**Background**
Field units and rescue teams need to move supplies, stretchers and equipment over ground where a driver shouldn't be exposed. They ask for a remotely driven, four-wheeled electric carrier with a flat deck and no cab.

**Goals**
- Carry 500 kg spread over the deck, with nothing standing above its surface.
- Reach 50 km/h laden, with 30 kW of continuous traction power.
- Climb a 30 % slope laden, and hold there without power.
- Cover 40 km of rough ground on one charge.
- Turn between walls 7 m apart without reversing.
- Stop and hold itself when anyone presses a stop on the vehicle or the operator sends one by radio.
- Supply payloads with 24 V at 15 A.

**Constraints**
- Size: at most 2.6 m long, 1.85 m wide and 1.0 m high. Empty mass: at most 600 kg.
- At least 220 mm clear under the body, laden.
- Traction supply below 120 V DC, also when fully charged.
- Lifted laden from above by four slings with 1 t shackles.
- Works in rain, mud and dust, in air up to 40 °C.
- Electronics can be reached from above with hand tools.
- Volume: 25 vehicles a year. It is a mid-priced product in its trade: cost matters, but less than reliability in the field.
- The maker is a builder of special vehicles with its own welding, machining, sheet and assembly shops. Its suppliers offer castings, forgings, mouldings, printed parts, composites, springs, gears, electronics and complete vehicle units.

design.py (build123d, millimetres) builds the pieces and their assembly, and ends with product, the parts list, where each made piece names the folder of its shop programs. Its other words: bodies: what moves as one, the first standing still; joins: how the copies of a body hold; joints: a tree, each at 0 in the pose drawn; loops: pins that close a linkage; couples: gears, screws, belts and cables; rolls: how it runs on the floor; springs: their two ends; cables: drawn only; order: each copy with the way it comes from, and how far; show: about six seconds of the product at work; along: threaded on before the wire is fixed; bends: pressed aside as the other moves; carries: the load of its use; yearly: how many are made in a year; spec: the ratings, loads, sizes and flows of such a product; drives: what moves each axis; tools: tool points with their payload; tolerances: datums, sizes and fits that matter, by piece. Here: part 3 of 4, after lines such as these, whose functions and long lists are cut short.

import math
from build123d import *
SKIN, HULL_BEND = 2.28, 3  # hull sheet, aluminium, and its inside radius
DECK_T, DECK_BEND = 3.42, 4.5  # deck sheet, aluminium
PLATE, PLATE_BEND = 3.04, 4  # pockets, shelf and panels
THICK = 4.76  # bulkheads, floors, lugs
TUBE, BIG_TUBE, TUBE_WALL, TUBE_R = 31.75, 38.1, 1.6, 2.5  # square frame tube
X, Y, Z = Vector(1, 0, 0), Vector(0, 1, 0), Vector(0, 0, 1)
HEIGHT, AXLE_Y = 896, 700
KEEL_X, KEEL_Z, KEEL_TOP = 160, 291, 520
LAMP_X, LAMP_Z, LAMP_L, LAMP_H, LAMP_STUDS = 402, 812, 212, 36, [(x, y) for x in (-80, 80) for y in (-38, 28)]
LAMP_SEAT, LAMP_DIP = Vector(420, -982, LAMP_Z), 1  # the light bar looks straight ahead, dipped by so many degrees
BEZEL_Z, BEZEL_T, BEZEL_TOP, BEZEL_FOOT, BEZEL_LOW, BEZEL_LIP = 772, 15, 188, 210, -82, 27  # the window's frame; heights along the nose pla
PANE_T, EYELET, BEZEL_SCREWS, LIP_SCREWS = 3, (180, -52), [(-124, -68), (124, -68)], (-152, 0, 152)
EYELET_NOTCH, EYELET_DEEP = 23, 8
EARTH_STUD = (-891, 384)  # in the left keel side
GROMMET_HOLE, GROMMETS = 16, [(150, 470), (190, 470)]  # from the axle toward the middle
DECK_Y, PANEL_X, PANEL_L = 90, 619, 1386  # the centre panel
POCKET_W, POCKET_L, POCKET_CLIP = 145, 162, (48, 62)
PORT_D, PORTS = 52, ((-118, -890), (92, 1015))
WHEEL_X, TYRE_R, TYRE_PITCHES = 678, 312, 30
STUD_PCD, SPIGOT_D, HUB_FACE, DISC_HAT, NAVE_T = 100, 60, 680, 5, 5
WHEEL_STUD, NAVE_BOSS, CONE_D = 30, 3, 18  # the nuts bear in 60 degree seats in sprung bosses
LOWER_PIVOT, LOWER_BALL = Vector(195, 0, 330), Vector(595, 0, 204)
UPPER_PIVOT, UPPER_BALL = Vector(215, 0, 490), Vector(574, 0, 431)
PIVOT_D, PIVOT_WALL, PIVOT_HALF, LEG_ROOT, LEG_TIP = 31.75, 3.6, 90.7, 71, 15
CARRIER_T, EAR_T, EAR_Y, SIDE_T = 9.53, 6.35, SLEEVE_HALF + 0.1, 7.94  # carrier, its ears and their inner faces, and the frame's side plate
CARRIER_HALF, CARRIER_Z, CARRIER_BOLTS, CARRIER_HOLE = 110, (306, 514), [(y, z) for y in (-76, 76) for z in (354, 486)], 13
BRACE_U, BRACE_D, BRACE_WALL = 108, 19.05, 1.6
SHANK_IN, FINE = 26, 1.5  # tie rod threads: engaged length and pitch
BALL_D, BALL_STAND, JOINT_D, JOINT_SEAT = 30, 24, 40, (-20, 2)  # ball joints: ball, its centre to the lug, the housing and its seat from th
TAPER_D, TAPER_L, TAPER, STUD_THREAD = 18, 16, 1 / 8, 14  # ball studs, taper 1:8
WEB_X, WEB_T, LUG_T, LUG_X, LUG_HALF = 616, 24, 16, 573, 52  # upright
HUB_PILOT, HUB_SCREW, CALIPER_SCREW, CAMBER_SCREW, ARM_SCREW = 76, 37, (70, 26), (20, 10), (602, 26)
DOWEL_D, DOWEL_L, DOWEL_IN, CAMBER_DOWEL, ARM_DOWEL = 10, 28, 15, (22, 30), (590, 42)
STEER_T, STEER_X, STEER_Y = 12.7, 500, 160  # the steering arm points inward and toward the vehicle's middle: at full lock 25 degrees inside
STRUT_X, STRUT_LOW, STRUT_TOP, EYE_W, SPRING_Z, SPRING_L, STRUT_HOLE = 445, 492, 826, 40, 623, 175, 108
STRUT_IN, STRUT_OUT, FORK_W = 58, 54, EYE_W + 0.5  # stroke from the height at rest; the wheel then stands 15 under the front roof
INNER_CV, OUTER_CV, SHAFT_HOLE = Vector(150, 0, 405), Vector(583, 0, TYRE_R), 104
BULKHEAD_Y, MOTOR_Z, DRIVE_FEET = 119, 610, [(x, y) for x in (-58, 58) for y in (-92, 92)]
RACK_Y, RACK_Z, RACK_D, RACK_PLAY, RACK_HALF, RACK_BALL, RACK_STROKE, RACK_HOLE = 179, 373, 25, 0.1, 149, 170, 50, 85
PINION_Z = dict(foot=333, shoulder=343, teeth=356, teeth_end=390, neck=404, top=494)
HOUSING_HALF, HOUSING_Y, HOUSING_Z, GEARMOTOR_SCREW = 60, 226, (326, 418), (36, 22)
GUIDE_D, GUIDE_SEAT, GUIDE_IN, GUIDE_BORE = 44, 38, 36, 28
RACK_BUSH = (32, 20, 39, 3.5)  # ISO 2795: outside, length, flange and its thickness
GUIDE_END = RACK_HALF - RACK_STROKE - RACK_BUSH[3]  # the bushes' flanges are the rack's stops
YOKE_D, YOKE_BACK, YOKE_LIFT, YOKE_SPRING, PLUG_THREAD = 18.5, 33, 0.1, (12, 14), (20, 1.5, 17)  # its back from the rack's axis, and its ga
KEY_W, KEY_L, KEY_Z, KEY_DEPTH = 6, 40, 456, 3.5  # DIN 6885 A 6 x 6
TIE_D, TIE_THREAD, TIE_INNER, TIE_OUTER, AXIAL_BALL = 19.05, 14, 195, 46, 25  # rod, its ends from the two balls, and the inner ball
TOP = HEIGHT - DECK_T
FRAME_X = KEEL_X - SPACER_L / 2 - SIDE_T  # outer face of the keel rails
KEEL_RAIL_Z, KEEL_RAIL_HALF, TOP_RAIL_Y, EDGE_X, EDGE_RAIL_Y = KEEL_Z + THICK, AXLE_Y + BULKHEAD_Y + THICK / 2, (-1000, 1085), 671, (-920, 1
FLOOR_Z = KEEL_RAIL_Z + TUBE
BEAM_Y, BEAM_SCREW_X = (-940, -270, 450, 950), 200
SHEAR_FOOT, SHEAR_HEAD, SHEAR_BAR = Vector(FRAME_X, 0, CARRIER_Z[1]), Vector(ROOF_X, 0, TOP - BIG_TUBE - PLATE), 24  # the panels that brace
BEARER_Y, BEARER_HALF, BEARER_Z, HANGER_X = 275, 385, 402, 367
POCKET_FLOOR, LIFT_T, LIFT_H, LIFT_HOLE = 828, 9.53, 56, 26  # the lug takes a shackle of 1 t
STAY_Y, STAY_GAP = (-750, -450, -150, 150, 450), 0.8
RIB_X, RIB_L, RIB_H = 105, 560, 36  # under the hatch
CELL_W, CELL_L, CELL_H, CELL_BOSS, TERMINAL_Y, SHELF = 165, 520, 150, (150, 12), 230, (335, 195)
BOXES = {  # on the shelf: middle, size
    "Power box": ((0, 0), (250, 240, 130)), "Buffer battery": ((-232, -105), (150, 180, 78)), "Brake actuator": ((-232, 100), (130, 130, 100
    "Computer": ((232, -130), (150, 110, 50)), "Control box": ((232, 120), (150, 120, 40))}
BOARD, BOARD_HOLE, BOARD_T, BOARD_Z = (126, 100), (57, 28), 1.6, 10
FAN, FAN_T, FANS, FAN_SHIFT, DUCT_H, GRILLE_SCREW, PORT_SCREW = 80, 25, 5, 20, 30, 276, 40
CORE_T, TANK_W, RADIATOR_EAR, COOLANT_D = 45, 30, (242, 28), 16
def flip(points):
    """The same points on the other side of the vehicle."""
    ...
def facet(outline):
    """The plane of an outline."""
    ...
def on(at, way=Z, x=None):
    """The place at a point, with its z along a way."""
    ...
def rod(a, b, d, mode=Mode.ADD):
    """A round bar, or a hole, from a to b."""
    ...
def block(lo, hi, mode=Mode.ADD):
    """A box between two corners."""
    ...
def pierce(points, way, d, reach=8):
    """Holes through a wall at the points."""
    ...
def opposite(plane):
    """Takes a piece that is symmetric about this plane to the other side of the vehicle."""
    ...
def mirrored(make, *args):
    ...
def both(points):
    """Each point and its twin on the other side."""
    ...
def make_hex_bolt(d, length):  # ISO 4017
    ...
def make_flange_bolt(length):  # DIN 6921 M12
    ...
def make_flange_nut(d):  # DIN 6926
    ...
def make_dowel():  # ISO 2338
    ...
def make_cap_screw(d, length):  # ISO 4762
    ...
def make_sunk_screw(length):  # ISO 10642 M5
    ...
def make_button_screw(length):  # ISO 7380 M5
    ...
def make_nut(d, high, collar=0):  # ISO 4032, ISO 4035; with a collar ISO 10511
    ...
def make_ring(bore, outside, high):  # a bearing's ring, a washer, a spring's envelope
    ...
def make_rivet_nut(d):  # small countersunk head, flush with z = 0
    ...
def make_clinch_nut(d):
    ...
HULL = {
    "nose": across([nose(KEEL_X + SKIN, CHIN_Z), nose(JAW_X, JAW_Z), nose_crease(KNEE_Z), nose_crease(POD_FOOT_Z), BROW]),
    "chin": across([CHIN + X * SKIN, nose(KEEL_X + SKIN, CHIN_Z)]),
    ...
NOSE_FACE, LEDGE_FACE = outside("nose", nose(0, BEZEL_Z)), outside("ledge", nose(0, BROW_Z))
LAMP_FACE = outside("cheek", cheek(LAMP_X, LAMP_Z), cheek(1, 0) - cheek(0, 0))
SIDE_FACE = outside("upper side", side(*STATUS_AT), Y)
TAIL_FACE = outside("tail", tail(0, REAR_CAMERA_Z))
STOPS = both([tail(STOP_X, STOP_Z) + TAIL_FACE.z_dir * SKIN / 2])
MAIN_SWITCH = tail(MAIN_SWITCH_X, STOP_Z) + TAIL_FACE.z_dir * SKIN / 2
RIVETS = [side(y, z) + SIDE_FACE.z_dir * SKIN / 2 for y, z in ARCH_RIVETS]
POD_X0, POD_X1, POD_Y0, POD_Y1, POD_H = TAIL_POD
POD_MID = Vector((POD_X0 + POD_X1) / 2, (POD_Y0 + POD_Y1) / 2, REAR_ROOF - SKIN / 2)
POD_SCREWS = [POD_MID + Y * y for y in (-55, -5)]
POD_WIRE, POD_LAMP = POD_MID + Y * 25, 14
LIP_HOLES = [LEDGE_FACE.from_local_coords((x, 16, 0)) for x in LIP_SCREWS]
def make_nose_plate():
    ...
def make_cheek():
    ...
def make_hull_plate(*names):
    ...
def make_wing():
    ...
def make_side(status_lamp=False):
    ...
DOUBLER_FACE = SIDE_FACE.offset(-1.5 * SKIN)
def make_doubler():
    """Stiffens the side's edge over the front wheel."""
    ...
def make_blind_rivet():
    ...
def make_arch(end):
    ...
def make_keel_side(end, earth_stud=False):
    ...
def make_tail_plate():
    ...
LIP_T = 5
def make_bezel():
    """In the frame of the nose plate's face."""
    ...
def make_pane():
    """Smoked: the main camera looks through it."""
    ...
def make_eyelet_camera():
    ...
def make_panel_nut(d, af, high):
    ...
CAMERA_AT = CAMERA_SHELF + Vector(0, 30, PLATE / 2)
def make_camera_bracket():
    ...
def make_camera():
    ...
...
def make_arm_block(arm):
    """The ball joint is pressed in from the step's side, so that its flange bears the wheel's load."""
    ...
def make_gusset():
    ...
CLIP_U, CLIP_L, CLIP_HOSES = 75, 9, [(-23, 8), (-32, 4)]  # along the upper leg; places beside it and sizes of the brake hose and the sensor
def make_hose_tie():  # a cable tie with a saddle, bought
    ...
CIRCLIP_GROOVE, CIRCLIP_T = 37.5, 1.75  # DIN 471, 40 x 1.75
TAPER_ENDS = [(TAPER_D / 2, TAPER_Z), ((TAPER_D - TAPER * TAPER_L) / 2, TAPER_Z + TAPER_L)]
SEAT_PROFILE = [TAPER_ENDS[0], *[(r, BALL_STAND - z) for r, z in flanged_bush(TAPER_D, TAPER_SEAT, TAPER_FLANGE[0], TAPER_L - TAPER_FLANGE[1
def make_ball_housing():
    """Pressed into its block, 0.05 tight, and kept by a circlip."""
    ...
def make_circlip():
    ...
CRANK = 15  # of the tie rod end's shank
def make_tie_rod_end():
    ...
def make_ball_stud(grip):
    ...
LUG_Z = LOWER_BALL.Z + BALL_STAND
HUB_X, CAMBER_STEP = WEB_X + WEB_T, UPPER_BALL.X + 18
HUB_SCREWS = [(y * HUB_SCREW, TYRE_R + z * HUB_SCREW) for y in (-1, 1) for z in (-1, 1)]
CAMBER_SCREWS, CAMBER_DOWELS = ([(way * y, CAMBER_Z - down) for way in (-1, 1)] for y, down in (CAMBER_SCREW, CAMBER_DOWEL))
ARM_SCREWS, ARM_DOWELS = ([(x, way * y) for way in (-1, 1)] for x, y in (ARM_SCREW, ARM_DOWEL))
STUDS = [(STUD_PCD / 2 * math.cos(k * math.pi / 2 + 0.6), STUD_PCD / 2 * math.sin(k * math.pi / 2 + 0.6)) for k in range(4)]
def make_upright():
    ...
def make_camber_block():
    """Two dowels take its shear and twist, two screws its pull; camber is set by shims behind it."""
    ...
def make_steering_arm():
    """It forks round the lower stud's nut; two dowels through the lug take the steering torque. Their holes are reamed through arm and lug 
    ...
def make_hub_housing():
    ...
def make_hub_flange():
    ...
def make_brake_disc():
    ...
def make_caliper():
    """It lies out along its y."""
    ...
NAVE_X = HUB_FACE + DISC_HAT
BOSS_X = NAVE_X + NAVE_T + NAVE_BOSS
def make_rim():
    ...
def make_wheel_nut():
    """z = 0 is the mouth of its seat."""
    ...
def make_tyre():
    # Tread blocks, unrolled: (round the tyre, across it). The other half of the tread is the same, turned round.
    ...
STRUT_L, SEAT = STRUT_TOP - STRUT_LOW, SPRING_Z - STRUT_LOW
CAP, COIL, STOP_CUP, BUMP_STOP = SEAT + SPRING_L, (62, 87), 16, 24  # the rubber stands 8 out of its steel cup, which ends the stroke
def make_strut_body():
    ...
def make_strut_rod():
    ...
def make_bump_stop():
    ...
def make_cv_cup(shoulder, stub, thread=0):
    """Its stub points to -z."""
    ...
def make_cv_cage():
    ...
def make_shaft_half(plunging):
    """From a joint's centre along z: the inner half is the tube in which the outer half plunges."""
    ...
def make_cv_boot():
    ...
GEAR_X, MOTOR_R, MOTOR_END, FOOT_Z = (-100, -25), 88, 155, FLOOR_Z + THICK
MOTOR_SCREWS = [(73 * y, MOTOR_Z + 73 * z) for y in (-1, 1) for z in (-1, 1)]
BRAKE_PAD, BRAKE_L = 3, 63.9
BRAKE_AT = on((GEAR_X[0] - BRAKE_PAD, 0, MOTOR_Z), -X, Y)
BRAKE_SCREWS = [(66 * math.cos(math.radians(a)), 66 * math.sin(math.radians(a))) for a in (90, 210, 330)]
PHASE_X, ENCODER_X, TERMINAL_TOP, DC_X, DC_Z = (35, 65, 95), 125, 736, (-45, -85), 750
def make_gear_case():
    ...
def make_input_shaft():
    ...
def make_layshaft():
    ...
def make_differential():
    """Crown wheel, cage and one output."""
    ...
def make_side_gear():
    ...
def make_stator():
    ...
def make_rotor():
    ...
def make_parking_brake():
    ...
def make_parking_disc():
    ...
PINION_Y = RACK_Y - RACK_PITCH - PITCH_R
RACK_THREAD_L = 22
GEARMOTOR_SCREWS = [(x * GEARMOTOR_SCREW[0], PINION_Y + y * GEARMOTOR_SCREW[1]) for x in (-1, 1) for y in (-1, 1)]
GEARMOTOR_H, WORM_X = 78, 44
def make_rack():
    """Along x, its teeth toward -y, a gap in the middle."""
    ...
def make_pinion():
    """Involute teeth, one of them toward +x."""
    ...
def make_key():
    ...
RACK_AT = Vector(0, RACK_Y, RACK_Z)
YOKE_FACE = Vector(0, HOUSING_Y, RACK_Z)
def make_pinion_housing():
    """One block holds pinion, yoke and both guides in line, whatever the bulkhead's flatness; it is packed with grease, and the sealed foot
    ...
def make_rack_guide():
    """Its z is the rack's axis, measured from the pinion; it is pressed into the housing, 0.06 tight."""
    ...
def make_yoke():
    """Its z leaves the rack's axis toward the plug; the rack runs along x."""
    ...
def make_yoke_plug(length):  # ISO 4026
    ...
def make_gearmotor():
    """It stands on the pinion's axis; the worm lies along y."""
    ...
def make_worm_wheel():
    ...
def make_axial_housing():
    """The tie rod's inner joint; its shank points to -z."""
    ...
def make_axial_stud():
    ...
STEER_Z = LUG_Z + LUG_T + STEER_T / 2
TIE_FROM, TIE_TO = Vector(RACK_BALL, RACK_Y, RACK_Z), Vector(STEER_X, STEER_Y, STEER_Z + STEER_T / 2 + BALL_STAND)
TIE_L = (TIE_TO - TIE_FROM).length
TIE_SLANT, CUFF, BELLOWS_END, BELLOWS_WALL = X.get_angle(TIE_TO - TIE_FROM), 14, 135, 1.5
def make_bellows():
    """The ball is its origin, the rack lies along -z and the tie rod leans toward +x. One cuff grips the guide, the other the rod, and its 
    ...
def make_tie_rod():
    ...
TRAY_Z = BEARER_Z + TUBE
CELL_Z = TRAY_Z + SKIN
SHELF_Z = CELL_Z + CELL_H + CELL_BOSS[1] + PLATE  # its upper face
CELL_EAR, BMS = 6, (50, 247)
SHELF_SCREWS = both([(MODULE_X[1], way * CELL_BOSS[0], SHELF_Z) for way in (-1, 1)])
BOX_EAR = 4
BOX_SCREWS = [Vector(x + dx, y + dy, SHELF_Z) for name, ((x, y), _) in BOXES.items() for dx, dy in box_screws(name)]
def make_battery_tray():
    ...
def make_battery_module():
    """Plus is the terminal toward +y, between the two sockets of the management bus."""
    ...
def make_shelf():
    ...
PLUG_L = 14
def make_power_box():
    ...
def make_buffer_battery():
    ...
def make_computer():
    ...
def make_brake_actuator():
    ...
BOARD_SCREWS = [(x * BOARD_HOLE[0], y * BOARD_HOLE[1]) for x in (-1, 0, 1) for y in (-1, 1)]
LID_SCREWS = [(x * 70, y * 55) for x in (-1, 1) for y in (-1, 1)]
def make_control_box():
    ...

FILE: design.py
def make_control_lid():
    w, l, h = BOXES["Control box"][1]
    with BuildPart() as lid:
        with BuildSketch(Plane.XY.offset(h)):
            RectangleRounded(w, l, 6)
            with Locations(*LID_SCREWS):
                Circle(2.25, mode=Mode.SUBTRACT)
        extrude(amount=3)
    return lid.part


def make_control_board():
    with BuildPart() as board:
        with BuildSketch():
            Rectangle(*BOARD)
            with Locations(*BOARD_SCREWS):
                Circle(1.6, mode=Mode.SUBTRACT)
        extrude(amount=BOARD_T)
    return board.part


PANEL_FACE = BULKHEAD_FACE - PLATE
INVERTER_SCREWS = both([(110, 0, 618), (110, 0, 680)])
JUNCTION = Vector(200, PANEL_FACE, 715)
JUNCTION_SCREWS = [JUNCTION + X * x for x in (-15, 15)]
PUMP = flip([JUNCTION])[0]
PUMP_SCREWS = flip(JUNCTION_SCREWS)
JUNCTION_T, TRUNK_Z = 40, 738
JUNCTION_PLUGS = {  # from the box's middle, and their way
    **{name: (Vector(x, -JUNCTION_T, z), -Y) for name, x, z in [("near lamp", 24, 24), ("middle", 0, 24), ("far lamp", -24, 24), ("switch", 24, 0), ("pump", 0, 0), ("inverter", -24, 0), ("near", 0, -24), ("far", -24, -24)]},
    **{name: (Vector(x, -22, 40), Z) for name, x in [("steering", -26), ("socket", -4), ("fan", 20)]}}
INVERTER_T, INVERTER_Z, BRAKE_LEAD = 60, (600, 772), Vector(-125, PANEL_FACE, 720)
# The ends of plugs and spigots
INVERTER_TOP = Vector(0, PANEL_FACE - 24, INVERTER_Z[1] + SPIGOT_L)
INVERTER_INLET, INVERTER_PLUG = (Vector(x, PANEL_FACE - INVERTER_T - SPIGOT_L, z) for x, z in ((-60, 640), (110, JUNCTION.Z)))
PUMP_T, PUMP_Z = 70, (-65, 45)
PUMP_INLET, PUMP_OUTLET, PUMP_PLUG = (PUMP + Vector(x, -PUMP_T - SPIGOT_L, z) for x, z in ((20, 10), (20, -45), (-15, -17)))


def make_inverter_panel():
    half = [(165, 550), (298, 728), (298, 760), (160, 760), (160, 700)]
    with BuildPart() as panel:
        with BuildSketch(Plane.XZ.offset(-BULKHEAD_FACE)) as plate:
            Polygon(*half, *[(-x, z) for x, z in half[::-1]], align=None)
            fillet(plate.vertices(), 5)
        extrude(amount=PLATE)
        at = lambda points: [(p.X, PANEL_FACE, p.Z) for p in points]
        pierce(at(PANEL_SCREWS + INVERTER_SCREWS), Y, 6.6)
        pierce(at(JUNCTION_SCREWS + PUMP_SCREWS), Y, 4.5)
        pierce([(JUNCTION.X + x, PANEL_FACE, TRUNK_Z) for x in (-20, 0, 20)], Y, 14)
    return panel.part


BRIDGE_T, BRIDGE_Z, COAX_X, COAX_Z, SERVO_LEAD_X = 6, (722, 766), 244, 756, 152
BRIDGE_SCREWS = [p - Y * BULKHEAD_FACE for p in PANEL_SCREWS[2:]]
BRIDGE_CABLES = [*[(x, DC_Z, 14) for x in DC_X], *[(JUNCTION.X + x, TRUNK_Z, d) for x, d in ((-20, 12), (0, 9), (20, 6))], (SERVO_LEAD_X, DC_Z, 8), (COAX_X, COAX_Z, 3), (-COAX_X, COAX_Z, 3)]


def make_cable_bridge():
    """On the inner bulkhead; each cable is pressed through a neck into its eye."""
    low, high = BRIDGE_Z
    with BuildPart() as bridge:
        with BuildSketch(Plane.XZ.offset(BULKHEAD_FACE)):
            with Locations((0, (low + high) / 2)):
                RectangleRounded(2 * BRIDGE_SCREWS[0].X + 28, high - low, 5)
            for x, z, d in BRIDGE_CABLES:
                with Locations((x, z)):
                    Circle(d / 2 + 0.2, mode=Mode.SUBTRACT)
                    Rectangle(0.85 * d, high - low, align=(Align.CENTER, Align.MIN), mode=Mode.SUBTRACT)
                with Locations((x, z + d / 2 + 2)):
                    Rectangle(d + 1, high - low, align=(Align.CENTER, Align.MIN), mode=Mode.SUBTRACT)
        extrude(amount=-BRIDGE_T)
        pierce(BRIDGE_SCREWS, Y, 6.6)
    return bridge.part

def make_inverter():
    with BuildPart() as inverter:
        block((-140, PANEL_FACE, INVERTER_Z[0]), (140, PANEL_FACE - INVERTER_T, INVERTER_Z[1]))
        for x in DC_X:
            rod((x, PANEL_FACE, DC_Z), (x, PANEL_FACE + 10, DC_Z), 26)
        for x, d in [*[(x, 22) for x in PHASE_X], (ENCODER_X, 14), (0, COOLANT_D)]:
            rod(INVERTER_TOP + X * x, INVERTER_TOP + X * x - Z * SPIGOT_L, d)
        for p in (INVERTER_INLET, INVERTER_PLUG):
            rod(p, p + Y * SPIGOT_L, COOLANT_D)
        pierce([(p.X, PANEL_FACE, p.Z) for p in INVERTER_SCREWS], Y, 6, 16)
    return inverter.part


def make_coolant_pump():
    with BuildPart() as pump:
        block(PUMP + Vector(-35, 0, PUMP_Z[0]), PUMP + Vector(35, -PUMP_T, PUMP_Z[1]))
        rod(PUMP + Vector(-12, -45, 0), PUMP + Vector(-12, -45, PUMP_Z[1] + SPIGOT_L), 34)  # the tank's pressure cap
        for p in (PUMP_INLET, PUMP_OUTLET, PUMP_PLUG):
            rod(p, p + Y * SPIGOT_L, COOLANT_D)
        pierce(PUMP_SCREWS, Y, 4, 10)
    return pump.part


def make_junction_box():
    with BuildPart() as box:
        block(JUNCTION + Vector(-36, 0, -36), JUNCTION + Vector(36, -JUNCTION_T, 40))
        for at, way in JUNCTION_PLUGS.values():
            rod(JUNCTION + at, JUNCTION + at + way * PLUG_L, 15)
        pierce(JUNCTION_SCREWS, Y, 4, 10)
    return box.part


# ================================================================ places
HERE, TURNED = Location(), Rot(0, 0, 180)
AXLES = [Pos(0, -AXLE_Y, 0), Pos(0, AXLE_Y, 0) * TURNED]  # the rear axle is the front one turned round
ENDS, TAGS, AXLE_OF = ("front", "rear"), ("FL", "FR", "RL", "RR"), (0, 0, 1, 1)
CORNERS = [AXLES[0], AXLES[0] * TURNED, AXLES[1] * TURNED, AXLES[1]]
HANDS = (1, -1, -1, 1)  # -1: the corner's own +y points to the vehicle's end


def handed(p, hand):
    p = Vector(p)
    return Vector(p.X, p.Y * hand, p.Z)


def corners(*places):
    """The places at each corner in turn; a place may depend on the corner's hand."""
    return [corner * (p(hand) if callable(p) else p) for corner, hand in zip(CORNERS, HANDS) for p in places]


def axles(*places):
    return [axle * p for axle in AXLES for p in places]


def pair(plane, place=HERE):
    return [place, opposite(plane) * place]


def ons(points, way=Z, lift=0):
    return [on(Vector(p) + Vector(way) * lift, way) for p in points]


def lengthwise(x, z, y=0):
    return Pos(x, y, z) * Rot(0, 0, 90)


def wheel_at(hand):
    return on((0, 0, TYRE_R), X, -Z * hand)


def tie_at(hand):
    a, b = handed(TIE_FROM, hand), handed(TIE_TO, hand)
    return on(a, (b - a).cross(Z).cross(b - a), b - a)


def bellows_at(hand):
    lean = handed(TIE_TO - TIE_FROM, hand)
    return on(handed(TIE_FROM, hand), X, lean - X * lean.X)


def clip_at(hand):
    return UPPER.legs[hand > 0] * Pos(CLIP_U, 0, 0)


def bolt_ends(point, head_y):
    """Where a bolt along y and its nut bear; a positive place of the head is toward the vehicle's middle."""
    return [lambda hand, y=y: on(Vector(point) + Y * hand * y, Y * hand * y) for y in (head_y, -head_y)]


OUT, BACK = Rot(0, 90, 0), Rot(0, -90, 0)  # OUT turns z to +x, BACK to -x
SHAFT_WAY = (OUTER_CV - INNER_CV).normalized()
STRUT_AT = Pos(STRUT_X, 0, STRUT_LOW)
PINION_AT = Pos(0, PINION_Y, 0) * Rot(0, 0, 90)
GUIDES, YOKE_AT = [on(RACK_AT, way) for way in (X, -X)], on(RACK_AT, Y, X)
PLUG_LENGTH, PLUG_FOOT = 25, YOKE_BACK + YOKE_LIFT
STUDS_AT = [Pos(LOWER_BALL), on(UPPER_BALL, -Z), lambda hand: on(handed(TIE_TO, hand), -Z)]
LUG_Y = (FORK_W + THICK) / 2
PIVOT_BOLTS = [bolt_ends(p, way * (EAR_Y + EAR_T)) for p, way in ((LOWER_PIVOT, -1), (UPPER_PIVOT, 1))]
STRUT_BOLTS = [bolt_ends((STRUT_X, 0, z), FORK_W / 2 + THICK) for z in (STRUT_LOW, STRUT_TOP)]
POCKETS = [Pos(0, y, 0) * side_turn * Pos(POCKET_X - POCKET_W / 2, 0, POCKET_FLOOR) for y in POCKET_Y for side_turn in (HERE, TURNED)]
LAMPS = [on(p, BEAM, X) for p in both([LAMP_SEAT])]
CHEEK_STUDS, CHEEK_WAYS = [LAMP_FACE.from_local_coords(p) for p in LAMP_STUDS], both([LAMP_FACE.z_dir])
LAMP_STUDS_AT = ons(CHEEK_STUDS, -CHEEK_WAYS[0]) + ons(flip(CHEEK_STUDS), -CHEEK_WAYS[1])
PODS = [Pos(p) for p in both([POD_MID])]
ANTENNAS = both([POD_MID + Vector(ANTENNA_X, 0, 3 - POD_H)])
# Earth tags on masked metal, and the wall under each: the power box's strap, and both ends of the hull's
EARTHS = [(AXLES[0] * on(PANEL_SCREWS[0] + Y * STEERING_FACE, Y), THICK), (AXLES[0] * on(EARTH_HOLE + Y * BULKHEAD_FACE, -Y), THICK), (on((KEEL_X - SKIN / 2, *EARTH_STUD), -X), SKIN)]
EYELETS = [NOSE_FACE.location * Pos(p) for p in both([EYELET])]
CONTROL_AT = Pos(*BOXES["Control box"][0], SHELF_Z)
MODULES = [Pos(x, 0, CELL_Z) * (TURNED, HERE)[k % 2] for k, x in enumerate(MODULE_X)]  # head to tail, so that each link joins a plus to a minus
MODULE_SCREWS = [(x, way * BEARER_Y, 0) for x in MODULE_X for way in (-1, 1)]
MOTOR_FACE = GEAR_X[1] + 10

if __name__ == "__main__":
    def copies(places, piece):
        return [place * piece for place in places]

    sunk = make_sunk_screw(16)
    nyloc = {d: make_nut(d, high, collar) for d, high, collar in ((4, 3.2, 1.8), (5, 4.7, 1.5), (6, 5.2, 1.7), (8, 6.8, 2.4), (12, 10.8, 3.6))}
    flat = lambda name: copies(pair(facet(HULL[name])), make_hull_plate(name))
    assembly = Compound(children=[
        # frame
        *copies([lengthwise(x * (FRAME_X - TUBE / 2), FLOOR_Z - TUBE / 2) * Rot(180, 0, 0) for x in (1, -1)], make_frame_tube("keel rail")),  # Keel rail
        *copies([lengthwise(x * STRUT_X, TOP - BIG_TUBE / 2) for x in (1, -1)], make_frame_tube("top rail")),  # Top rail
        *copies([lengthwise(x * EDGE_X, TOP - TUBE / 2) for x in (1, -1)], make_frame_tube("edge rail")),  # Edge rail
        *copies([Pos(0, y, TOP - TUBE / 2) for y in BEAM_Y], make_frame_tube("deck beam")),  # Deck beam
        *copies([Pos(0, y, TOP - TUBE / 2) for y in SEAM_Y], make_frame_tube("seam beam")),  # Seam beam
        *copies([Pos(0, y, TOP - TUBE / 2) * turned for turned in (HERE, TURNED) for y in OUTRIGGER_Y], make_frame_tube("outrigger")),  # Outrigger
        *copies([Pos(0, y * BEARER_Y, BEARER_Z + TUBE / 2) for y in (-1, 1)], make_frame_tube("bearer")),  # Bearer
        *copies([Pos(x * (FRAME_X - TUBE / 2), y * BEARER_Y, 0) * BACK for y in (-1, 1) for x in (1, -1)], make_frame_tube("post")),  # Post
        *copies([Pos(0, y * BEARER_Y, 0) * turned * on(HANGER_FOOT, -Y, HANGER_RISE) for y in (-1, 1) for turned in (HERE, TURNED)], make_hanger()),  # Hanger
        *copies(axles(Pos(0, -BULKHEAD_Y, 0), Pos(0, BULKHEAD_Y, 0)), make_bulkhead()),  # Bulkhead
        *copies(corners(Pos(FRAME_X, 0, 0)), make_side_plate()),  # Side plate
        *copies(corners(on(SHEAR_FOOT, SHEAR_RISE.cross(Y), SHEAR_RISE)), make_shear_panel()),  # Shear panel
        *copies([Pos(p.X, p.Y, TOP) for p in LUG_SCREWS], make_deck_lug()),  # Deck lug
        *copies(corners(on((FRAME_X, 0, INNER_CV.Z), -X)), make_shaft_seal()),  # Shaft seal
        *copies(axles(Pos(0, 0, FLOOR_Z)), make_drive_floor()),  # Drive floor
        *copies(corners(*[on((STRUT_X, y, STRUT_TOP), Y, X) for y in (-LUG_Y, LUG_Y)]), make_strut_lug(RAIL_UNDER - STRUT_TOP)),  # Strut lug
        *copies(POCKETS, make_pocket()),  # Pocket
        *copies(POCKETS, make_lifting_lug()),  # Lifting lug
        *copies([Pos(0, y, 0) * turned for turned in (HERE, TURNED) for y in STAY_Y], make_skin_stay()),  # Skin stay
        *copies(ons(DECK_SCREWS, Z, -DECK_T) + ons(BELLY_HOLES, -Z, -THICK), make_rivet_nut(5)),  # Rivet nut
        *copies(ons(MODULE_SCREWS, Z, TRAY_Z), make_rivet_nut(8)),  # Bearer nut
        # hull
        HERE * make_nose_plate(),  # Nose plate-1
        *flat("upper gusset"),  # Upper gusset
        *flat("lower gusset"),  # Lower gusset
        *copies(pair(facet(HULL["cheek"])), make_cheek()),  # Cheek
        HERE * make_side(status_lamp=True),  # Left side-1
        HERE * mirrored(make_side),  # Right side-1
        *flat("bilge"),  # Bilge plate
        HERE * make_arch("front"),  # Left front arch-1
        HERE * mirrored(make_arch, "front"),  # Right front arch-1
        HERE * make_arch("rear"),  # Left rear arch-1
        HERE * mirrored(make_arch, "rear"),  # Right rear arch-1
        HERE * make_keel_side("front", earth_stud=True),  # Left front keel side-1
        HERE * mirrored(make_keel_side, "front"),  # Right front keel side-1
        HERE * make_keel_side("rear"),  # Left rear keel side-1
        HERE * mirrored(make_keel_side, "rear"),  # Right rear keel side-1
        HERE * make_wing(),  # Left wing-1
        HERE * mirrored(make_wing),  # Right wing-1
        *flat("tail cheek"),  # Tail cheek
        HERE * make_tail_plate(),  # Tail plate-1
        *copies(pair(DOUBLER_FACE), make_doubler()),  # Arch doubler
        *copies(ons(RIVETS, SIDE_FACE.z_dir) + ons(flip(RIVETS), *flip([SIDE_FACE.z_dir])), make_blind_rivet()),  # Arch rivet
        HERE * make_camera_bracket(),  # Camera bracket-1
        # window, lamps and fittings
        NOSE_FACE.location * make_bezel(),  # Bezel-1
        NOSE_FACE.location * make_pane(),  # Pane-1
        *copies([NOSE_FACE.location * Pos(*p, BEZEL_T - 3) for p in BEZEL_SCREWS], make_button_screw(25)),  # Bezel screw
        *copies(ons(LIP_HOLES, LEDGE_FACE.z_dir, LIP_T), make_button_screw(16)),  # Lip screw
        *copies([NOSE_FACE.location * on((*p, -SKIN), -Z) for p in BEZEL_SCREWS] + ons(LIP_HOLES, -LEDGE_FACE.z_dir, SKIN), nyloc[5]),  # Bezel nut
        *copies([*(p * Pos(0, 0, BEZEL_T - EYELET_DEEP) for p in EYELETS), TAIL_FACE.location], make_eyelet_camera()),  # Driving camera
        *copies([p * on((0, 0, -SKIN), -Z) for p in (*EYELETS, TAIL_FACE.location)], make_panel_nut(20, 24, 3)),  # Camera nut
        Pos(CAMERA_AT) * make_camera(),  # Main camera-1
        *copies(ons([CAMERA_AT + X * x for x in (-14, 14)], -Z, PLATE), make_cap_screw(4, 10)),  # Camera screw
        HERE * make_lamp_pocket(),  # Lamp pocket-1
        HERE * mirrored(make_lamp_pocket),  # Right lamp pocket-1
        *copies(LAMPS, make_lamp()),  # Headlamp
        *copies(LAMPS, make_lamp_lens()),  # Headlamp lens
        *copies([p * on(Vector(q) - Z * LAMP_WALL, -Z) for p in LAMPS for q in LAMP_SCREWS], make_cap_screw(4, 10)),  # Lamp screw
        *copies(LAMP_STUDS_AT, make_clinch_stud()),  # Lamp stud
        *copies([p * Pos(0, 0, SKIN + LAMP_WALL) for p in LAMP_STUDS_AT], nyloc[4]),  # Lamp nut
        *copies(PODS, make_tail_pod()),  # Tail pod
        *copies(ons(ANTENNAS), make_antenna()),  # Antenna
        *copies([p * on((0, (POD_Y1 - POD_Y0) / 2, -POD_LAMP), Y) for p in PODS], make_tail_lamp()),  # Tail lamp
        *copies([p * on((0, (POD_Y1 - POD_Y0) / 2 - 8, -POD_LAMP), -Y) for p in PODS], make_panel_nut(16, 19, 3)),  # Tail lamp nut
        *copies(ons([*POD_SCREWS, *flip(POD_SCREWS)], Z, SKIN), make_tapping_screw(16)),  # Pod screw
        SIDE_FACE.location * make_status_lamp(),  # Status lamp-1
        *copies(ons(STOPS, TAIL_FACE.z_dir), make_stop_button()),  # Stop button
        on(MAIN_SWITCH, TAIL_FACE.z_dir, X) * make_main_switch(),  # Main switch-1
        *copies(ons([*STOPS, MAIN_SWITCH], -TAIL_FACE.z_dir, SKIN), make_panel_nut(22, 26, 2.5)),  # Stop nut
        *copies(corners(*[lambda hand, p=p: on(handed((KEEL_X, *p), hand), X) for p in GROMMETS]) + ons(both([POD_WIRE]), Z, SKIN / 2), make_grommet()),  # Grommet
        # decks
        HERE * make_end_deck("front"),  # Front deck-1
        HERE * make_end_deck("rear"),  # Rear deck-1
        HERE * make_deck_rail(),  # Left deck rail-1
        HERE * mirrored(make_deck_rail),  # Right deck rail-1
        HERE * make_centre_deck(),  # Centre deck-1
        HERE * make_hatch_ring(),  # Hatch ring-1
        HERE * make_hatch(),  # Hatch-1
        *copies([Pos(way * RIB_X, DECK_Y, TOP) for way in (1, -1)], make_hatch_rib()),  # Hatch rib
        HERE * make_belly_plate(),  # Belly plate-1
        *copies(ons(DECK_SCREWS + LUG_SCREWS) + ons(BELLY_HOLES, -Z), sunk),  # Deck screw
        *copies(ons(HATCH_SCREWS + RING_SCREWS), make_sunk_screw(12)),  # Hatch screw
        *copies(ons(HATCH_SCREWS + RING_SCREWS, -Z, DECK_T + THICK), make_clinch_nut(5)),  # Hatch nut
        *copies(GRILLE_AT, make_grille()),  # Grille
        *copies(GRILLE_AT, make_duct()),  # Fan duct
        *copies([p * Pos(q) for p in GRILLE_AT for q in FAN_AT], make_fan()),  # Fan
        *copies(GRILLE_AT, make_radiator()),  # Radiator
        *copies([p * q for p in GRILLE_AT for q in ons(RADIATOR_SCREWS, -Z, 3)], make_tapping_screw(16)),  # Fan screw
        *copies(ons(GRILLE_SCREWS), sunk),  # Grille screw
        *copies(ons(GRILLE_SCREWS, -Z, DECK_T + SKIN + 3), nyloc[5]),  # Grille nut
        Pos(*PORTS[0], TOP) * make_deck_socket(24, 90),  # Deck socket-1
        Pos(*PORTS[1], TOP) * make_deck_socket(34, 210),  # Charge socket-1
        *copies(ons(PORT_SCREWS), make_sunk_screw(12)),  # Socket screw
        # drive units
        *copies(AXLES, make_gear_case()),  # Gear case
        *copies(AXLES, make_input_shaft()),  # Input shaft
        *copies(AXLES, make_layshaft()),  # Layshaft
        *copies(AXLES, make_differential()),  # Differential
        *copies(AXLES, make_side_gear()),  # Side gear
        *copies(AXLES, make_stator()),  # Motor stator
        *copies(AXLES, make_rotor()),  # Motor rotor
        *copies(axles(*ons([(MOTOR_FACE, *p) for p in MOTOR_SCREWS], X)), make_cap_screw(8, 25)),  # Motor screw
        *copies(axles(BRAKE_AT), make_parking_brake()),  # Parking brake
        *copies(axles(BRAKE_AT), make_parking_disc()),  # Parking disc
        *copies(axles(*[BRAKE_AT * Pos(*p, BRAKE_L) for p in BRAKE_SCREWS]), make_cap_screw(6, 75)),  # Parking brake screw
        *copies(axles(*ons([(*p, FLOOR_Z) for p in DRIVE_FEET], -Z)), make_hex_bolt(10, 25)),  # Drive bolt
        # steering gears
        *copies(AXLES, make_pinion_housing()),  # Pinion housing
        *copies(axles(*GUIDES), make_rack_guide()),  # Rack guide
        *copies(axles(*[g * Pos(0, 0, GUIDE_END) for g in GUIDES]), make_bush(flanged_bush(RACK_D, RACK_BUSH[0], RACK_BUSH[2], RACK_BUSH[1] - RACK_BUSH[3], RACK_BUSH[3]))),  # Rack bush
        *copies(axles(YOKE_AT), make_yoke()),  # Yoke
        *copies(axles(YOKE_AT * Pos(0, 0, PLUG_FOOT - YOKE_SPRING[1])), make_ring(YOKE_SPRING[0] - 4, *YOKE_SPRING)),  # Yoke spring
        *copies(axles(YOKE_AT * Pos(0, 0, PLUG_FOOT + PLUG_LENGTH)), make_yoke_plug(PLUG_LENGTH)),  # Yoke plug
        *copies(axles(on(YOKE_FACE, Y)), make_nut(PLUG_THREAD[0], 10)),  # Yoke nut
        *copies(axles(*ons(STEERING_SCREWS, Y, HOUSING_Y)), make_cap_screw(8, 120)),  # Steering screw
        *copies(axles(*ons(STEERING_SCREWS, -Y, THICK - STEERING_FACE)), nyloc[8]),  # Steering nut
        *copies(axles(Pos(RACK_AT)), make_rack()),  # Rack
        *copies(axles(PINION_AT), make_pinion()),  # Pinion
        *copies(axles(PINION_AT * Pos(0, 0, PINION_Z["foot"])), make_ring(17, 22.8, 10)),  # Foot bearing inner
        *copies(axles(PINION_AT * Pos(0, 0, PINION_Z["foot"])), make_ring(22.9, 35, 10)),  # Foot bearing outer
        *copies(axles(PINION_AT * Pos(0, 0, PINION_Z["neck"])), make_ring(20, 28.6, 14)),  # Neck bearing inner
        *copies(axles(PINION_AT * Pos(0, 0, PINION_Z["neck"])), make_ring(28.7, 47, 14)),  # Neck bearing outer
        *copies(axles(PINION_AT * Pos(10 - KEY_DEPTH, 0, KEY_Z)), make_key()),  # Key
        *copies(axles(Pos(0, PINION_Y, HOUSING_Z[1])), make_gearmotor()),  # Steering motor
        *copies(axles(PINION_AT * Pos(0, 0, HOUSING_Z[1])), make_worm_wheel()),  # Worm wheel
        *copies(axles(PINION_AT * Pos(0, 0, HOUSING_Z[1] + GEARMOTOR_H)), make_ring(8.4, 30, 3)),  # Pinion washer
        *copies(axles(PINION_AT * Pos(0, 0, HOUSING_Z[1] + GEARMOTOR_H + 3)), make_cap_screw(8, 16)),  # Pinion screw
        *copies(axles(*ons([(*p, HOUSING_Z[1] + GEARMOTOR_H) for p in GEARMOTOR_SCREWS])), make_cap_screw(6, 90)),  # Steering motor screw
        *copies(corners(lambda hand: on(handed(TIE_FROM, hand), X)), make_axial_housing()),  # Axial joint
        *copies(corners(lambda hand: tie_at(hand) * OUT), make_axial_stud()),  # Axial stud
        *copies(corners(bellows_at), make_bellows()),  # Rack bellows
        *copies(corners(lambda hand: bellows_at(hand) * Pos(0, 0, GUIDE_END - RACK_BALL - CUFF + 3)), make_ring(GUIDE_D + 2 * BELLOWS_WALL, GUIDE_D + 2 * BELLOWS_WALL + 2.6, 7.6)),  # Bellows clip
        *copies(corners(tie_at), make_tie_rod()),  # Tie rod
        *copies(corners(lambda hand: tie_at(hand) * Pos(TIE_INNER, 0, 0) * BACK, lambda hand: tie_at(hand) * Pos(TIE_L - TIE_OUTER, 0, 0) * OUT), make_nut(TIE_THREAD, 7)),  # Tie rod nut
        *copies(corners(lambda hand: tie_at(hand) * Pos(TIE_L, 0, 0) * Rot(180, CRANK, 0)), make_tie_rod_end()),  # Tie rod end
        *copies(corners(STUDS_AT[2]), make_ball_stud(STEER_T)),  # Tie rod stud
        # wishbones and struts
        *copies(corners(*ons([(KEEL_X, *p) for p in CARRIER_BOLTS], X)), make_hull_mount()),  # Hull mount
        *copies(corners(*ons([(CARRIER_X, *p) for p in CARRIER_BOLTS], -X)), make_spacer()),  # Carrier spacer
        *copies(corners(Pos(CARRIER_X, 0, 0)), make_carrier()),  # Carrier
        *copies(corners(*[Pos(0, way * (EAR_Y + EAR_T / 2), 0) for way in (-1, 1)]), make_carrier_ear()),  # Carrier ear
        *copies(corners(*ons([(CARRIER_FACE, *p) for p in CARRIER_BOLTS], X)), make_flange_bolt(40)),  # Carrier bolt
        *copies(corners(*ons([(FRAME_X, *p) for p in CARRIER_BOLTS], -X)), make_flange_nut(12)),  # Carrier nut
        *copies(corners(*[arm.at * Rot(0, 0, 90) for arm in (LOWER, UPPER)]), make_pivot_tube()),  # Pivot tube
        *copies(corners(*[arm.at * Rot(0, 0, 90) for arm in (LOWER, UPPER)]), make_sleeve()),  # Pivot sleeve
        *copies(corners(*[arm.at * on(Y * way * PIVOT_HALF, Y * way) for arm in (LOWER, UPPER) for way in (-1, 1)]), make_bush(PIVOT_BUSH)),  # Pivot bush
        *copies(corners(*[head for head, _ in PIVOT_BOLTS]), make_hex_bolt(12, 220)),  # Pivot bolt
        *copies(corners(*[nut for _, nut in PIVOT_BOLTS]), nyloc[12]),  # Pivot nut
        *copies(corners(*LOWER.legs), make_leg(LOWER)),  # Lower leg
        *copies(corners(LOWER.at * lengthwise(BRACE_U, 0)), make_brace()),  # Brace
        *copies(corners(LOWER.eye), make_arm_block(LOWER)),  # Lower block
        *copies(corners(LOWER.eye), make_ball_housing()),  # Lower ball joint
        *copies(corners(STUDS_AT[0]), make_ball_stud(LUG_T)),  # Lower stud
        *copies(corners(*UPPER.legs), make_leg(UPPER)),  # Upper leg
        *copies(corners(clip_at), make_hose_tie()),  # Hose tie
        *copies(corners(UPPER.eye), make_arm_block(UPPER)),  # Upper block
        *copies(corners(UPPER.at * Pos(0, 0, GUSSET_Z)), make_gusset()),  # Arm gusset
        *copies(corners(*[UPPER.at * on(STRUT_EYE + Y * y, -Y, X) for y in (-LUG_Y, LUG_Y)]), make_strut_lug(STRUT_EYE.Z - GUSSET_Z - THICK)),  # Arm lug
        *copies(corners(UPPER.eye), make_ball_housing()),  # Upper ball joint
        *copies(corners(STUDS_AT[1]), make_ball_stud(LUG_T)),  # Upper stud
        *copies(corners(*[arm.eye * Pos(0, 0, JOINT_SEAT[0] - CIRCLIP_T) for arm in (LOWER, UPPER)]), make_circlip()),  # Joint circlip
        *copies(corners(*STUDS_AT), make_bush(SEAT_PROFILE)),  # Taper seat
        *copies([p * Pos(0, 0, BALL_STAND + grip) for p, grip in zip(corners(*STUDS_AT), 4 * (LUG_T, LUG_T, STEER_T))], make_flange_nut(STUD_THREAD)),  # Stud nut
        *copies(corners(STRUT_AT), make_strut_body()),  # Strut body
        *copies(corners(STRUT_AT), make_strut_rod()),  # Strut rod
        *copies(corners(STRUT_AT), make_bump_stop()),  # Bump stop

        *copies(corners(STRUT_AT * Pos(0, 0, SEAT)), make_ring(*COIL, SPRING_L)),  # Road spring
        *copies(corners(*[head for head, _ in STRUT_BOLTS]), make_hex_bolt(12, 70)),  # Strut bolt
        *copies(corners(*[nut for _, nut in STRUT_BOLTS]), nyloc[12]),  # Strut nut
        # uprights, shafts and wheels
        *copies(CORNERS, make_upright()),  # Upright
        *copies(CORNERS, make_camber_block()),  # Camber block
        *copies(corners(*ons([(HUB_X, *p) for p in CAMBER_SCREWS], X)), make_cap_screw(10, 40)),  # Camber screw
        *copies(corners(lambda hand: Pos(0, 0, STEER_Z) * Rot(90 - 90 * hand, 0, 0)), make_steering_arm()),  # Steering arm
        *copies(corners(*ons([(*p, LUG_Z) for p in ARM_SCREWS], -Z)), make_cap_screw(10, 25)),  # Steering arm screw
        *copies(corners(*ons([(WEB_X - DOWEL_IN, *p) for p in CAMBER_DOWELS], X), *ons([(*p, LUG_Z) for p in ARM_DOWELS])), make_dowel()),  # Dowel
        *copies(corners(wheel_at), make_hub_housing()),  # Hub housing
        *copies(corners(wheel_at), make_hub_flange()),  # Hub flange
        *copies(corners(*ons([(WEB_X, *p) for p in HUB_SCREWS], -X)), make_cap_screw(10, 35)),  # Hub screw
        *copies(corners(wheel_at), make_brake_disc()),  # Brake disc
        *copies(corners(wheel_at), make_caliper()),  # Caliper
        *copies(corners(*[lambda hand, z=z: on((WEB_X, CALIPER_SCREW[0] * hand, TYRE_R + z * CALIPER_SCREW[1]), -X) for z in (-1, 1)]), make_cap_screw(10, 35)),  # Caliper screw
        *copies(corners(on(INNER_CV, X)), make_cv_cup(45, 78)),  # Inner cup
        *copies(corners(on(OUTER_CV, -X)), make_cv_cup(45, 104, 27)),  # Outer cup
        *copies(corners(on(INNER_CV, X + SHAFT_WAY), on(OUTER_CV, X + SHAFT_WAY)), make_cv_cage()),  # Ball cage
        *copies(corners(on(INNER_CV, SHAFT_WAY)), make_shaft_half(plunging=True)),  # Inner shaft
        *copies(corners(on(OUTER_CV, -SHAFT_WAY)), make_shaft_half(plunging=False)),  # Outer shaft
        *copies(corners(on(INNER_CV, SHAFT_WAY), on(OUTER_CV, -SHAFT_WAY)), make_cv_boot()),  # Shaft boot
        *copies(corners(on((HUB_FACE + 8, 0, TYRE_R), X)), make_nut(20, 18, 6)),  # Hub nut
        *copies(corners(wheel_at), make_rim()),  # Rim
        *copies(corners(wheel_at), make_tyre()),  # Tyre
        *copies(corners(*[lambda hand, p=p: wheel_at(hand) * Pos(*p, BOSS_X) for p in STUDS]), make_wheel_nut()),  # Wheel nut
        # battery and electrics
        HERE * make_battery_tray(),  # Battery tray-1
        *copies(MODULES, make_battery_module()),  # Battery module
        *copies(ons(MODULE_SCREWS, Z, CELL_Z + CELL_EAR), make_cap_screw(8, 25)),  # Battery screw
        HERE * make_shelf(),  # Shelf-1
        *copies(ons(SHELF_SCREWS), make_cap_screw(6, 16)),  # Shelf screw
        *copies(ons(BOX_SCREWS, -Z, PLATE), make_clinch_nut(6)),  # Shelf nut
        *copies(ons(BOX_SCREWS, Z, BOX_EAR), make_cap_screw(6, 12)),  # Box screw
        Pos(*BOXES["Power box"][0], SHELF_Z) * make_power_box(),  # Power box-1
        Pos(*BOXES["Buffer battery"][0], SHELF_Z) * make_buffer_battery(),  # Buffer battery-1
        Pos(*BOXES["Brake actuator"][0], SHELF_Z) * make_brake_actuator(),  # Brake actuator-1
        Pos(*BOXES["Computer"][0], SHELF_Z) * make_computer(),  # Computer-1
        CONTROL_AT * make_control_box(),  # Control box-1
        CONTROL_AT * Pos(0, 0, BOARD_Z) * make_control_board(),  # Control board-1
        *copies([CONTROL_AT * Pos(*p, BOARD_Z + BOARD_T) for p in BOARD_SCREWS], make_cap_screw(3, 8)),  # Board screw
        CONTROL_AT * make_control_lid(),  # Control lid-1
        *copies([CONTROL_AT * Pos(*p, BOXES["Control box"][1][2] + 3) for p in LID_SCREWS], make_cap_screw(4, 12)),  # Lid screw
        *copies(AXLES, make_inverter_panel()),  # Inverter panel
        *copies(AXLES, make_inverter()),  # Inverter
        *copies(AXLES, make_junction_box()),  # Junction box
        *copies(AXLES, make_coolant_pump()),  # Coolant pump
        *copies(axles(*ons(INVERTER_SCREWS, Y, BULKHEAD_FACE)), make_cap_screw(6, 16)),  # Inverter screw
        *copies(axles(*ons(JUNCTION_SCREWS + PUMP_SCREWS, Y, PLATE)), make_cap_screw(4, 10)),  # Junction screw
        *copies(axles(*ons(PANEL_SCREWS, -Y, -PANEL_FACE)), make_cap_screw(6, 16)),  # Panel screw
        *copies(axles(*ons(PANEL_SCREWS, Y, BULKHEAD_FACE + THICK)), nyloc[6]),  # Panel nut
        *copies(AXLES, make_cable_bridge()),  # Cable bridge
        *copies(axles(*ons(BRIDGE_SCREWS, Y, BRIDGE_T)), make_cap_screw(6, 20)),  # Bridge screw
        *copies(axles(*ons(BRIDGE_SCREWS, -Y, THICK)), nyloc[6]),  # Bridge nut
        *copies([p for p, _ in EARTHS], make_ring(6.4, 14, 1.5)),  # Earth tag
        *copies([p * Pos(0, 0, 1.5) for p, _ in EARTHS], make_cap_screw(6, 16)),  # Earth screw
        *copies([p * on((0, 0, -wall), -Z) for p, wall in EARTHS], nyloc[6]),  # Earth nut
    ])


# ================================================================ the product: pieces
OLIVE, BLACK, STEEL, ALU = "#566048 paint", "black paint", "structural steel S355", "aluminium 5052-H32"


def made(material, finish, *names):
    return {name: {"folder": name.lower().replace(" ", "_"), "material": material, "finish": finish} for name in names}


def standard(size, *names, **more):
    return {name: {"bought": size, **more} for name in names}


def unit(sold_as, parts, material="steel", finish="blackened steel"):
    """A bought unit: for each of its pieces the grams, or the grams and further words."""
    return {name: {"bought": sold_as, "material": material, "finish": finish, **({"grams": part[0], **part[1]} if isinstance(part, tuple) else {"grams": part})} for name, part in parts.items()}


def threads(male, d, pitch, points, way):
    return [{"male": male, "d": d, "pitch": pitch, "from": Vector(p), "to": Vector(p) + Vector(way)} for p in points]


def tapped_at(d, pitch, points, way):
    return {"threads": threads(False, d, pitch, points, way)}


def stud_at(d, pitch, points, way):
    return {"threads": threads(True, d, pitch, points, way)}


def ball_joint(sold_as, housing, stud, grip, part):
    start = TAPER_ENDS[1][1]
    return unit(sold_as, {housing: part, stud: (190, stud_at(STUD_THREAD, FINE, [Z * start], Z * (BALL_STAND + grip + STUD_THREAD + 3 - start)))})


SOCKET_THREADS = tapped_at(5, 0.8, [(x, 0, 0) for x in (-PORT_SCREW, PORT_SCREW)], -Z * 12)
TIE_SHANK = (-X).rotate(Axis.Y, -CRANK)
RUBBER, CAST = {"material": "rubber", "finish": "black rubber"}, {"material": "aluminium", "finish": "aluminium"}
HULL_PLATES = ("Nose plate", "Upper gusset", "Lower gusset", "Cheek", "Left side", "Right side", "Bilge plate", "Left front arch", "Right front arch", "Left rear arch", "Right rear arch",
               "Left front keel side", "Right front keel side", "Left rear keel side", "Right rear keel side", "Left wing", "Right wing", "Tail cheek", "Tail plate", "Camera bracket")
PIECES = {
    **made(STEEL, BLACK, "Keel rail", "Top rail", "Edge rail", "Deck beam", "Seam beam", "Outrigger", "Bearer", "Post", "Hanger", "Bulkhead", "Side plate", "Shear panel", "Deck lug", "Drive floor", "Strut lug", "Pocket", "Lifting lug", "Skin stay"),
    **made(ALU, OLIVE, *HULL_PLATES, "Arch doubler", "Front deck", "Rear deck", "Left deck rail", "Right deck rail", "Centre deck", "Hatch ring", "Hatch", "Hatch rib", "Belly plate", "Grille"),
    **made(ALU, "aluminium", "Battery tray", "Shelf", "Inverter panel"),
    **made("PA12", "#3c3c3a plastic", "Bezel", "Fan duct"), **made("PA12", OLIVE, "Lamp pocket", "Right lamp pocket", "Tail pod"), **made("PC", "#63625e clear plastic", "Pane"),
    **made(STEEL, BLACK, "Carrier", "Carrier ear", "Pivot tube", "Lower leg", "Brace", "Lower block", "Upper leg", "Upper block", "Arm gusset", "Arm lug", "Steering arm", "Tie rod"),
    **made(STEEL, "zinc steel", "Pivot sleeve", "Carrier spacer"), **made("acetal (POM)", "black plastic", "Pivot bush", "Yoke", "Cable bridge"), **made("rubber EPDM", "black rubber", "Shaft seal"),
    **made("aluminium 7075-T6", "#1c1c1e aluminium", "Upright", "Camber block"), **made("aluminium 6061-T6", "aluminium", "Pinion housing", "Rack guide"),
    **made("alloy steel 42CrMo4", "blackened steel", "Rack", "Taper seat"), **made("alloy steel 42CrMo4", "steel", "Pinion"), **made("FR4", "green plastic", "Control board"),
    **standard("ISO10642 M5x16", "Deck screw", "Grille screw", finish=OLIVE), **standard("ISO10642 M5x12", "Hatch screw", "Socket screw", finish="#3f4636 paint"),
    **standard("ISO7380 M5x25", "Bezel screw", finish="blackened steel"), **standard("ISO7380 M5x16", "Lip screw", finish="blackened steel"),
    **standard("ISO4762 M3x8", "Board screw"), **standard("ISO4762 M4x10", "Camera screw", "Lamp screw", "Junction screw"), **standard("ISO4762 M4x12", "Lid screw"),
    **standard("ISO4762 M6x12", "Box screw"), **standard("ISO4762 M6x16", "Shelf screw", "Inverter screw", "Panel screw", "Earth screw"), **standard("ISO4762 M6x20", "Bridge screw"), **standard("ISO4762 M6x75", "Parking brake screw"),
    **standard("ISO4762 M6x90", "Steering motor screw"), **standard("ISO4762 M8x16", "Pinion screw"), **standard("ISO4762 M8x120", "Steering screw"), **standard("ISO4762 M8x25", "Motor screw", "Battery screw", finish="blackened steel"),
    **standard("ISO4762 M10x25", "Steering arm screw", finish="blackened steel"), **standard("ISO4762 M10x35", "Hub screw", "Caliper screw", finish="blackened steel"), **standard("ISO4762 M10x40", "Camber screw"),
    **standard("ISO4017 M10x25", "Drive bolt", finish="blackened steel"), **standard("ISO4017 M12x70", "Strut bolt", finish="blackened steel"), **standard("ISO4017 M12x220", "Pivot bolt", finish="blackened steel"),
    **standard("ISO10511 M4", "Lamp nut"), **standard("ISO7040 M5", "Bezel nut", "Grille nut"), **standard("ISO7040 M6", "Panel nut", "Bridge nut", "Earth nut"), **standard("ISO7040 M8", "Steering nut"),
    **standard("ISO7040 M12", "Pivot nut", "Strut nut", finish="blackened steel"), **standard("ISO4035 M14x1.5", "Tie rod nut", finish="blackened steel"), **standard("ISO2338 10x28", "Dowel"),
    **standard("ISO4035 M20x1.5", "Yoke nut"), **standard("ISO10511 M20x1.5", "Hub nut", finish="blackened steel"),
    **standard("CLINCH M5", "Hatch nut"), **standard("CLINCH M6", "Shelf nut"), **standard("STUD M4x12", "Lamp stud", finish=OLIVE),
    **standard("TAPPING 4.2x16", "Pod screw", "Fan screw"),
    **standard("BEARING 6003", "Foot bearing inner", "Foot bearing outer"), **standard("BEARING 6204", "Neck bearing inner", "Neck bearing outer"),
    **unit("hex flange bolt M12 x 40, class 10.9, DIN 6921", {"Carrier bolt": (58, stud_at(12, 1.75, [(0, 0, 0)], -Z * 40))}),
    **unit("all-metal flange lock nut M12, class 10, DIN 6927", {"Carrier nut": (22, tapped_at(12, 1.75, [(0, 0, 0)], Z * 12))}, finish="zinc steel"),
    **unit("all-metal flange lock nut M14 x 1.5, class 10, DIN 6927", {"Stud nut": (33, tapped_at(STUD_THREAD, FINE, [(0, 0, 0)], Z * STUD_THREAD))}),
    **unit("wheel nut M12 x 1.5 with a 60 degree cone seat, 19 across flats, class 10", {"Wheel nut": (24, tapped_at(12, FINE, [Z * -4], Z * 17))}),
    **unit("hexagon socket set screw M20 x 1.5, 25 long, flat point, DIN 913", {"Yoke plug": (55, stud_at(*PLUG_THREAD[:2], [(0, 0, 0)], -Z * PLUG_LENGTH))}),
    **unit("shaft circlip DIN 471 40 x 1.75, groove 37.5 x 1.85", {"Joint circlip": (6, {"flexible": True})}, "spring steel"),
    **unit("compression spring, wire 2, outside 12, 3 active coils, free length 18, ends closed and ground", {"Yoke spring": 4}, "spring steel", "steel"),
    **unit("flanged sintered bronze bush ISO 2795, 25 x 32 x 20, flange 39 x 3.5", {"Rack bush": 52}, "sintered bronze", "bronze"),
    **unit("steering rack bellows, EPDM, cuffs 44 and 14, the small one with a garter spring, with a collar for an 85 hole", {"Rack bellows": 70}, **RUBBER),
    **unit("boot clip: a cable tie 7.6 x 200 of heat-stabilised nylon", {"Bellows clip": 2}, "PA6", "black plastic"),
    **unit("anti-vibration grommet 30 for a 40 hole, EPDM, 70 Shore A", {"Hull mount": 6}, **RUBBER),
    **unit("blind rivet nut M5, small countersunk head, steel", {"Rivet nut": (1.6, tapped_at(5, 0.8, [(0, 0, -5)], -Z * 7))}, finish="zinc steel"),
    **unit("blind rivet nut M8, small countersunk head, steel", {"Bearer nut": (5, tapped_at(8, 1.25, [(0, 0, -8)], -Z * 10))}, finish="zinc steel"),
    **unit("ISO 15977 open-end rivet, dome head, 4 x 8, aluminium", {"Arch rivet": 0.5}, "aluminium", "#3f4636 paint"),
    **unit("parallel key DIN 6885 A 6 x 6 x 40", {"Key": 11}, finish="steel"), **unit("shaft end washer 8.4 x 30 x 3", {"Pinion washer": 15}, finish="zinc steel"),
    **unit("hex lock nut M16x1.5, 19 across flats, 3 high", {"Tail lamp nut": (2, tapped_at(16, 1.5, [(0, 0, 0)], Z * 3))}, finish="zinc steel"),
    **unit("hex lock nut M20x1.5, 24 across flats, 3 high", {"Camera nut": (4, tapped_at(20, 1.5, [(0, 0, 0)], Z * 3))}, finish="zinc steel"),
    **unit("hex lock nut M22x1, 26 across flats, 2.5 high", {"Stop nut": (4, tapped_at(22, 1, [(0, 0, 0)], Z * 2.5))}, finish="zinc steel"),
    **unit("cable tie 9 x 200, nylon, with a saddle clip for a hose of 8 and a lead of 4", {"Hose tie": 3}, "PA6", "black plastic"),
    **unit("low-profile adhesive antenna 400 to 6000 MHz, 110 x 16 x 3", {"Antenna": 8}, "ABS", "black plastic"),
    **unit("ring terminal M6 for 16 mm2", {"Earth tag": 2}, "copper", "zinc steel"),
    **unit("rubber grommet 10 for a 16 hole, EPDM", {"Grommet": 2}, **RUBBER),
    **unit("sealed panel camera M20, 24 V 2 W", {"Driving camera": (60, stud_at(20, 1.5, [(0, 0, 0)], -Z * 26))}, "aluminium", "black plastic"),
    **unit("sealed low-light camera, 24 V 6 W", {"Main camera": (350, tapped_at(4, 0.7, [(x, 0, 0) for x in (-14, 14)], Z * 10))}, "aluminium", "black plastic"),
    **unit("sealed LED light bar 24 V 24 W", {"Headlamp": (220, tapped_at(4, 0.7, LAMP_SCREWS, Z * 10)), "Headlamp lens": (12, {"material": "PC", "finish": "#dfe3e6 plastic"})}, "aluminium", BLACK),
    **unit("LED tail lamp M16, 24 V 1 W", {"Tail lamp": (15, stud_at(16, 1.5, [(0, 0, 0)], -Z * 20))}, "PC", "#7a1410 plastic"), **unit("potted LED status lamp 24 V 0.5 W", {"Status lamp": 12}, "PC", "white plastic"),
    **unit("sealed emergency stop button for a 22 mm hole, twist release, 2 NC, 24 V 6 A", {"Stop button": (70, stud_at(22, 1, [(0, 0, 0)], -Z * 44))}, "PA6", "red plastic"),
    **unit("sealed key switch for a 22 mm hole, off, tow and run, 24 V 6 A", {"Main switch": (80, stud_at(22, 1, [(0, 0, 0)], -Z * 44))}, "PA6", "black plastic"),
    **unit("aluminium radiator, core 400 x 80 x 45, 2 kW at 40 K, with five sealed axial fans 80 x 25, 24 V 12 W each", {"Radiator": (1300, CAST), "Fan": 110}, "PBT", "black plastic"),
    **unit("sealed coolant pump 24 V 30 W, 10 l/min, with expansion tank and pressure cap", {"Coolant pump": (900, tapped_at(4, 0.7, PUMP_SCREWS, -Y * 10))}, "PA6", "black plastic"),
    **unit("recessed payload socket with cap, IP67, insert 24, 24 V 15 A and data", {"Deck socket": (130, SOCKET_THREADS)}, "PA6", "black plastic"),
    **unit("recessed charging inlet with cap, IP67, insert 34, touch-safe, 120 V 30 A with pilot contact", {"Charge socket": (150, SOCKET_THREADS)}, "PA6", "black plastic"),
    **unit("transaxle gearbox 12:1, two helical stages, limited-slip differential, 1100 N m", {
        "Gear case": (5200, {**CAST, "threads": threads(False, 10, 1.5, [(*p, FOOT_Z) for p in DRIVE_FEET], Z * 24) + threads(False, 8, 1.25, [(GEAR_X[1], *p) for p in MOTOR_SCREWS], -X * 22)
                             + threads(False, 6, 1, [(BRAKE_AT * Pos(*p)).position for p in BRAKE_SCREWS], X * 11.5)}),
        "Input shaft": 500, "Layshaft": 1700, "Differential": 3400, "Side gear": 700}, finish="steel"),
    **unit("liquid-cooled permanent-magnet traction motor 96 V, 15 kW rated, 25 kW peak, 35 and 90 N m, 5500 rpm, with encoder and thermistor", {"Motor stator": (11000, CAST), "Motor rotor": 4500}, finish="steel"),
    **unit("spring-applied holding brake 64 N m, 24 V 46 W, bore 25, with flange and hand release", {"Parking brake": 3800, "Parking disc": 400}, finish="zinc steel"),
    **unit("brushless servo motor 24 V 600 W with worm gear 60:1, 68 N m, 50 rpm, with absolute encoder and CAN drive", {"Steering motor": (3900, {"material": "aluminium", "finish": BLACK}), "Worm wheel": (600, {"material": "bronze", "finish": "bronze"})}),
    **unit("axial ball joint M14 x 1.5", {"Axial joint": (150, stud_at(TIE_THREAD, FINE, [Z * (RACK_HALF - RACK_BALL)], -Z * RACK_THREAD_L)), "Axial stud": (260, stud_at(TIE_THREAD, FINE, [Z * (TIE_INNER - 20)], Z * (SHANK_IN + 20)))}),
    **ball_joint("tie rod end M14 x 1.5 with boot, cranked 15 degrees, taper 1:8 from 18", "Tie rod end", "Tie rod stud", STEER_T, (220, stud_at(TIE_THREAD, FINE, [TIE_SHANK * 22], TIE_SHANK * (TIE_OUTER + SHANK_IN - 22)))),
    **ball_joint("press-in ball joint 40 with boot, ball 30, taper 1:8 from 18", "Lower ball joint", "Lower stud", LUG_T, 190),
    **ball_joint("load-bearing press-in ball joint 40 with boot, ball 30, taper 1:8 from 18", "Upper ball joint", "Upper stud", LUG_T, 190),
    **unit("coil-over strut, stroke 112, eyes 12, with bump stop, a main spring of 125 N/mm that bears 1550 N as drawn, and a tender spring", {
        "Strut body": (1100, {"material": "aluminium", "finish": BLACK}), "Strut rod": 600, "Bump stop": (20, RUBBER), "Road spring": (1750, {"material": "spring steel", "finish": BLACK})}),
    **unit("bolt-on hub unit, double-row bearing, 4 x M12 x 1.5 on 100, with speed sensor", {
        "Hub housing": (900, tapped_at(10, 1.5, [(x * HUB_SCREW, y * HUB_SCREW, HUB_X) for x in (-1, 1) for y in (-1, 1)], Z * 12)), "Hub flange": (1200, stud_at(12, FINE, [(*p, NAVE_X) for p in STUDS], Z * (WHEEL_STUD - DISC_HAT)))}),
    **unit("brake disc 230 x 9", {"Brake disc": 2400}, "cast iron", "blackened steel"),
    **unit("hydraulic brake caliper with pads, piston 38", {"Caliper": (950, tapped_at(10, 1.5, [(x * CALIPER_SCREW[1], CALIPER_SCREW[0], HUB_X) for x in (-1, 1)], Z * 12))}, "aluminium", BLACK),
    **unit("plunging half-shaft with two constant-velocity joints, 900 N m", {"Inner cup": 750, "Outer cup": (850, stud_at(20, FINE, [(0, 0, -104)], -Z * 27)), "Ball cage": 120, "Inner shaft": 700, "Outer shaft": 950, "Shaft boot": (70, RUBBER)}),
    **unit("steel wheel 13 x 7J with 60 degree nut seats and mud-terrain tyre 225/65 R13", {"Rim": (6800, {"finish": "#161616 paint"}), "Tyre": (10200, RUBBER)}),
    **unit("lithium battery module in a sealed case, IP67, 25.9 V 105 Ah, 550 A peak, with protection, management board and thermistors", {"Battery module": (18500, tapped_at(6, 1, [(0, y * CELL_BOSS[0], CELL_H + CELL_BOSS[1]) for y in (-1, 1)], -Z * 16))}, "aluminium", "#2d4f7c paint"),
    **unit("sealed power distribution unit 120 V 550 A: main fuse, service disconnect, two contactors, precharge, insulation monitor, 27.6 V 2.5 kW converter with main relay", {"Power box": 7000}, **CAST),
    **unit("sealed lithium iron phosphate buffer battery 25.6 V 10 Ah, 100 A, with protection and thermistor", {"Buffer battery": 3000}, "ABS", "black plastic"),
    **unit("sealed electro-hydraulic brake actuator 24 V 300 W, two circuits, with reservoir, wheel speed inputs and a hold-off input", {"Brake actuator": 2900}, **CAST),
    **unit("sealed computer 24 V 40 W with radios, stop receiver, satellite receiver and inertial unit", {"Computer": 1200}, "aluminium", BLACK),
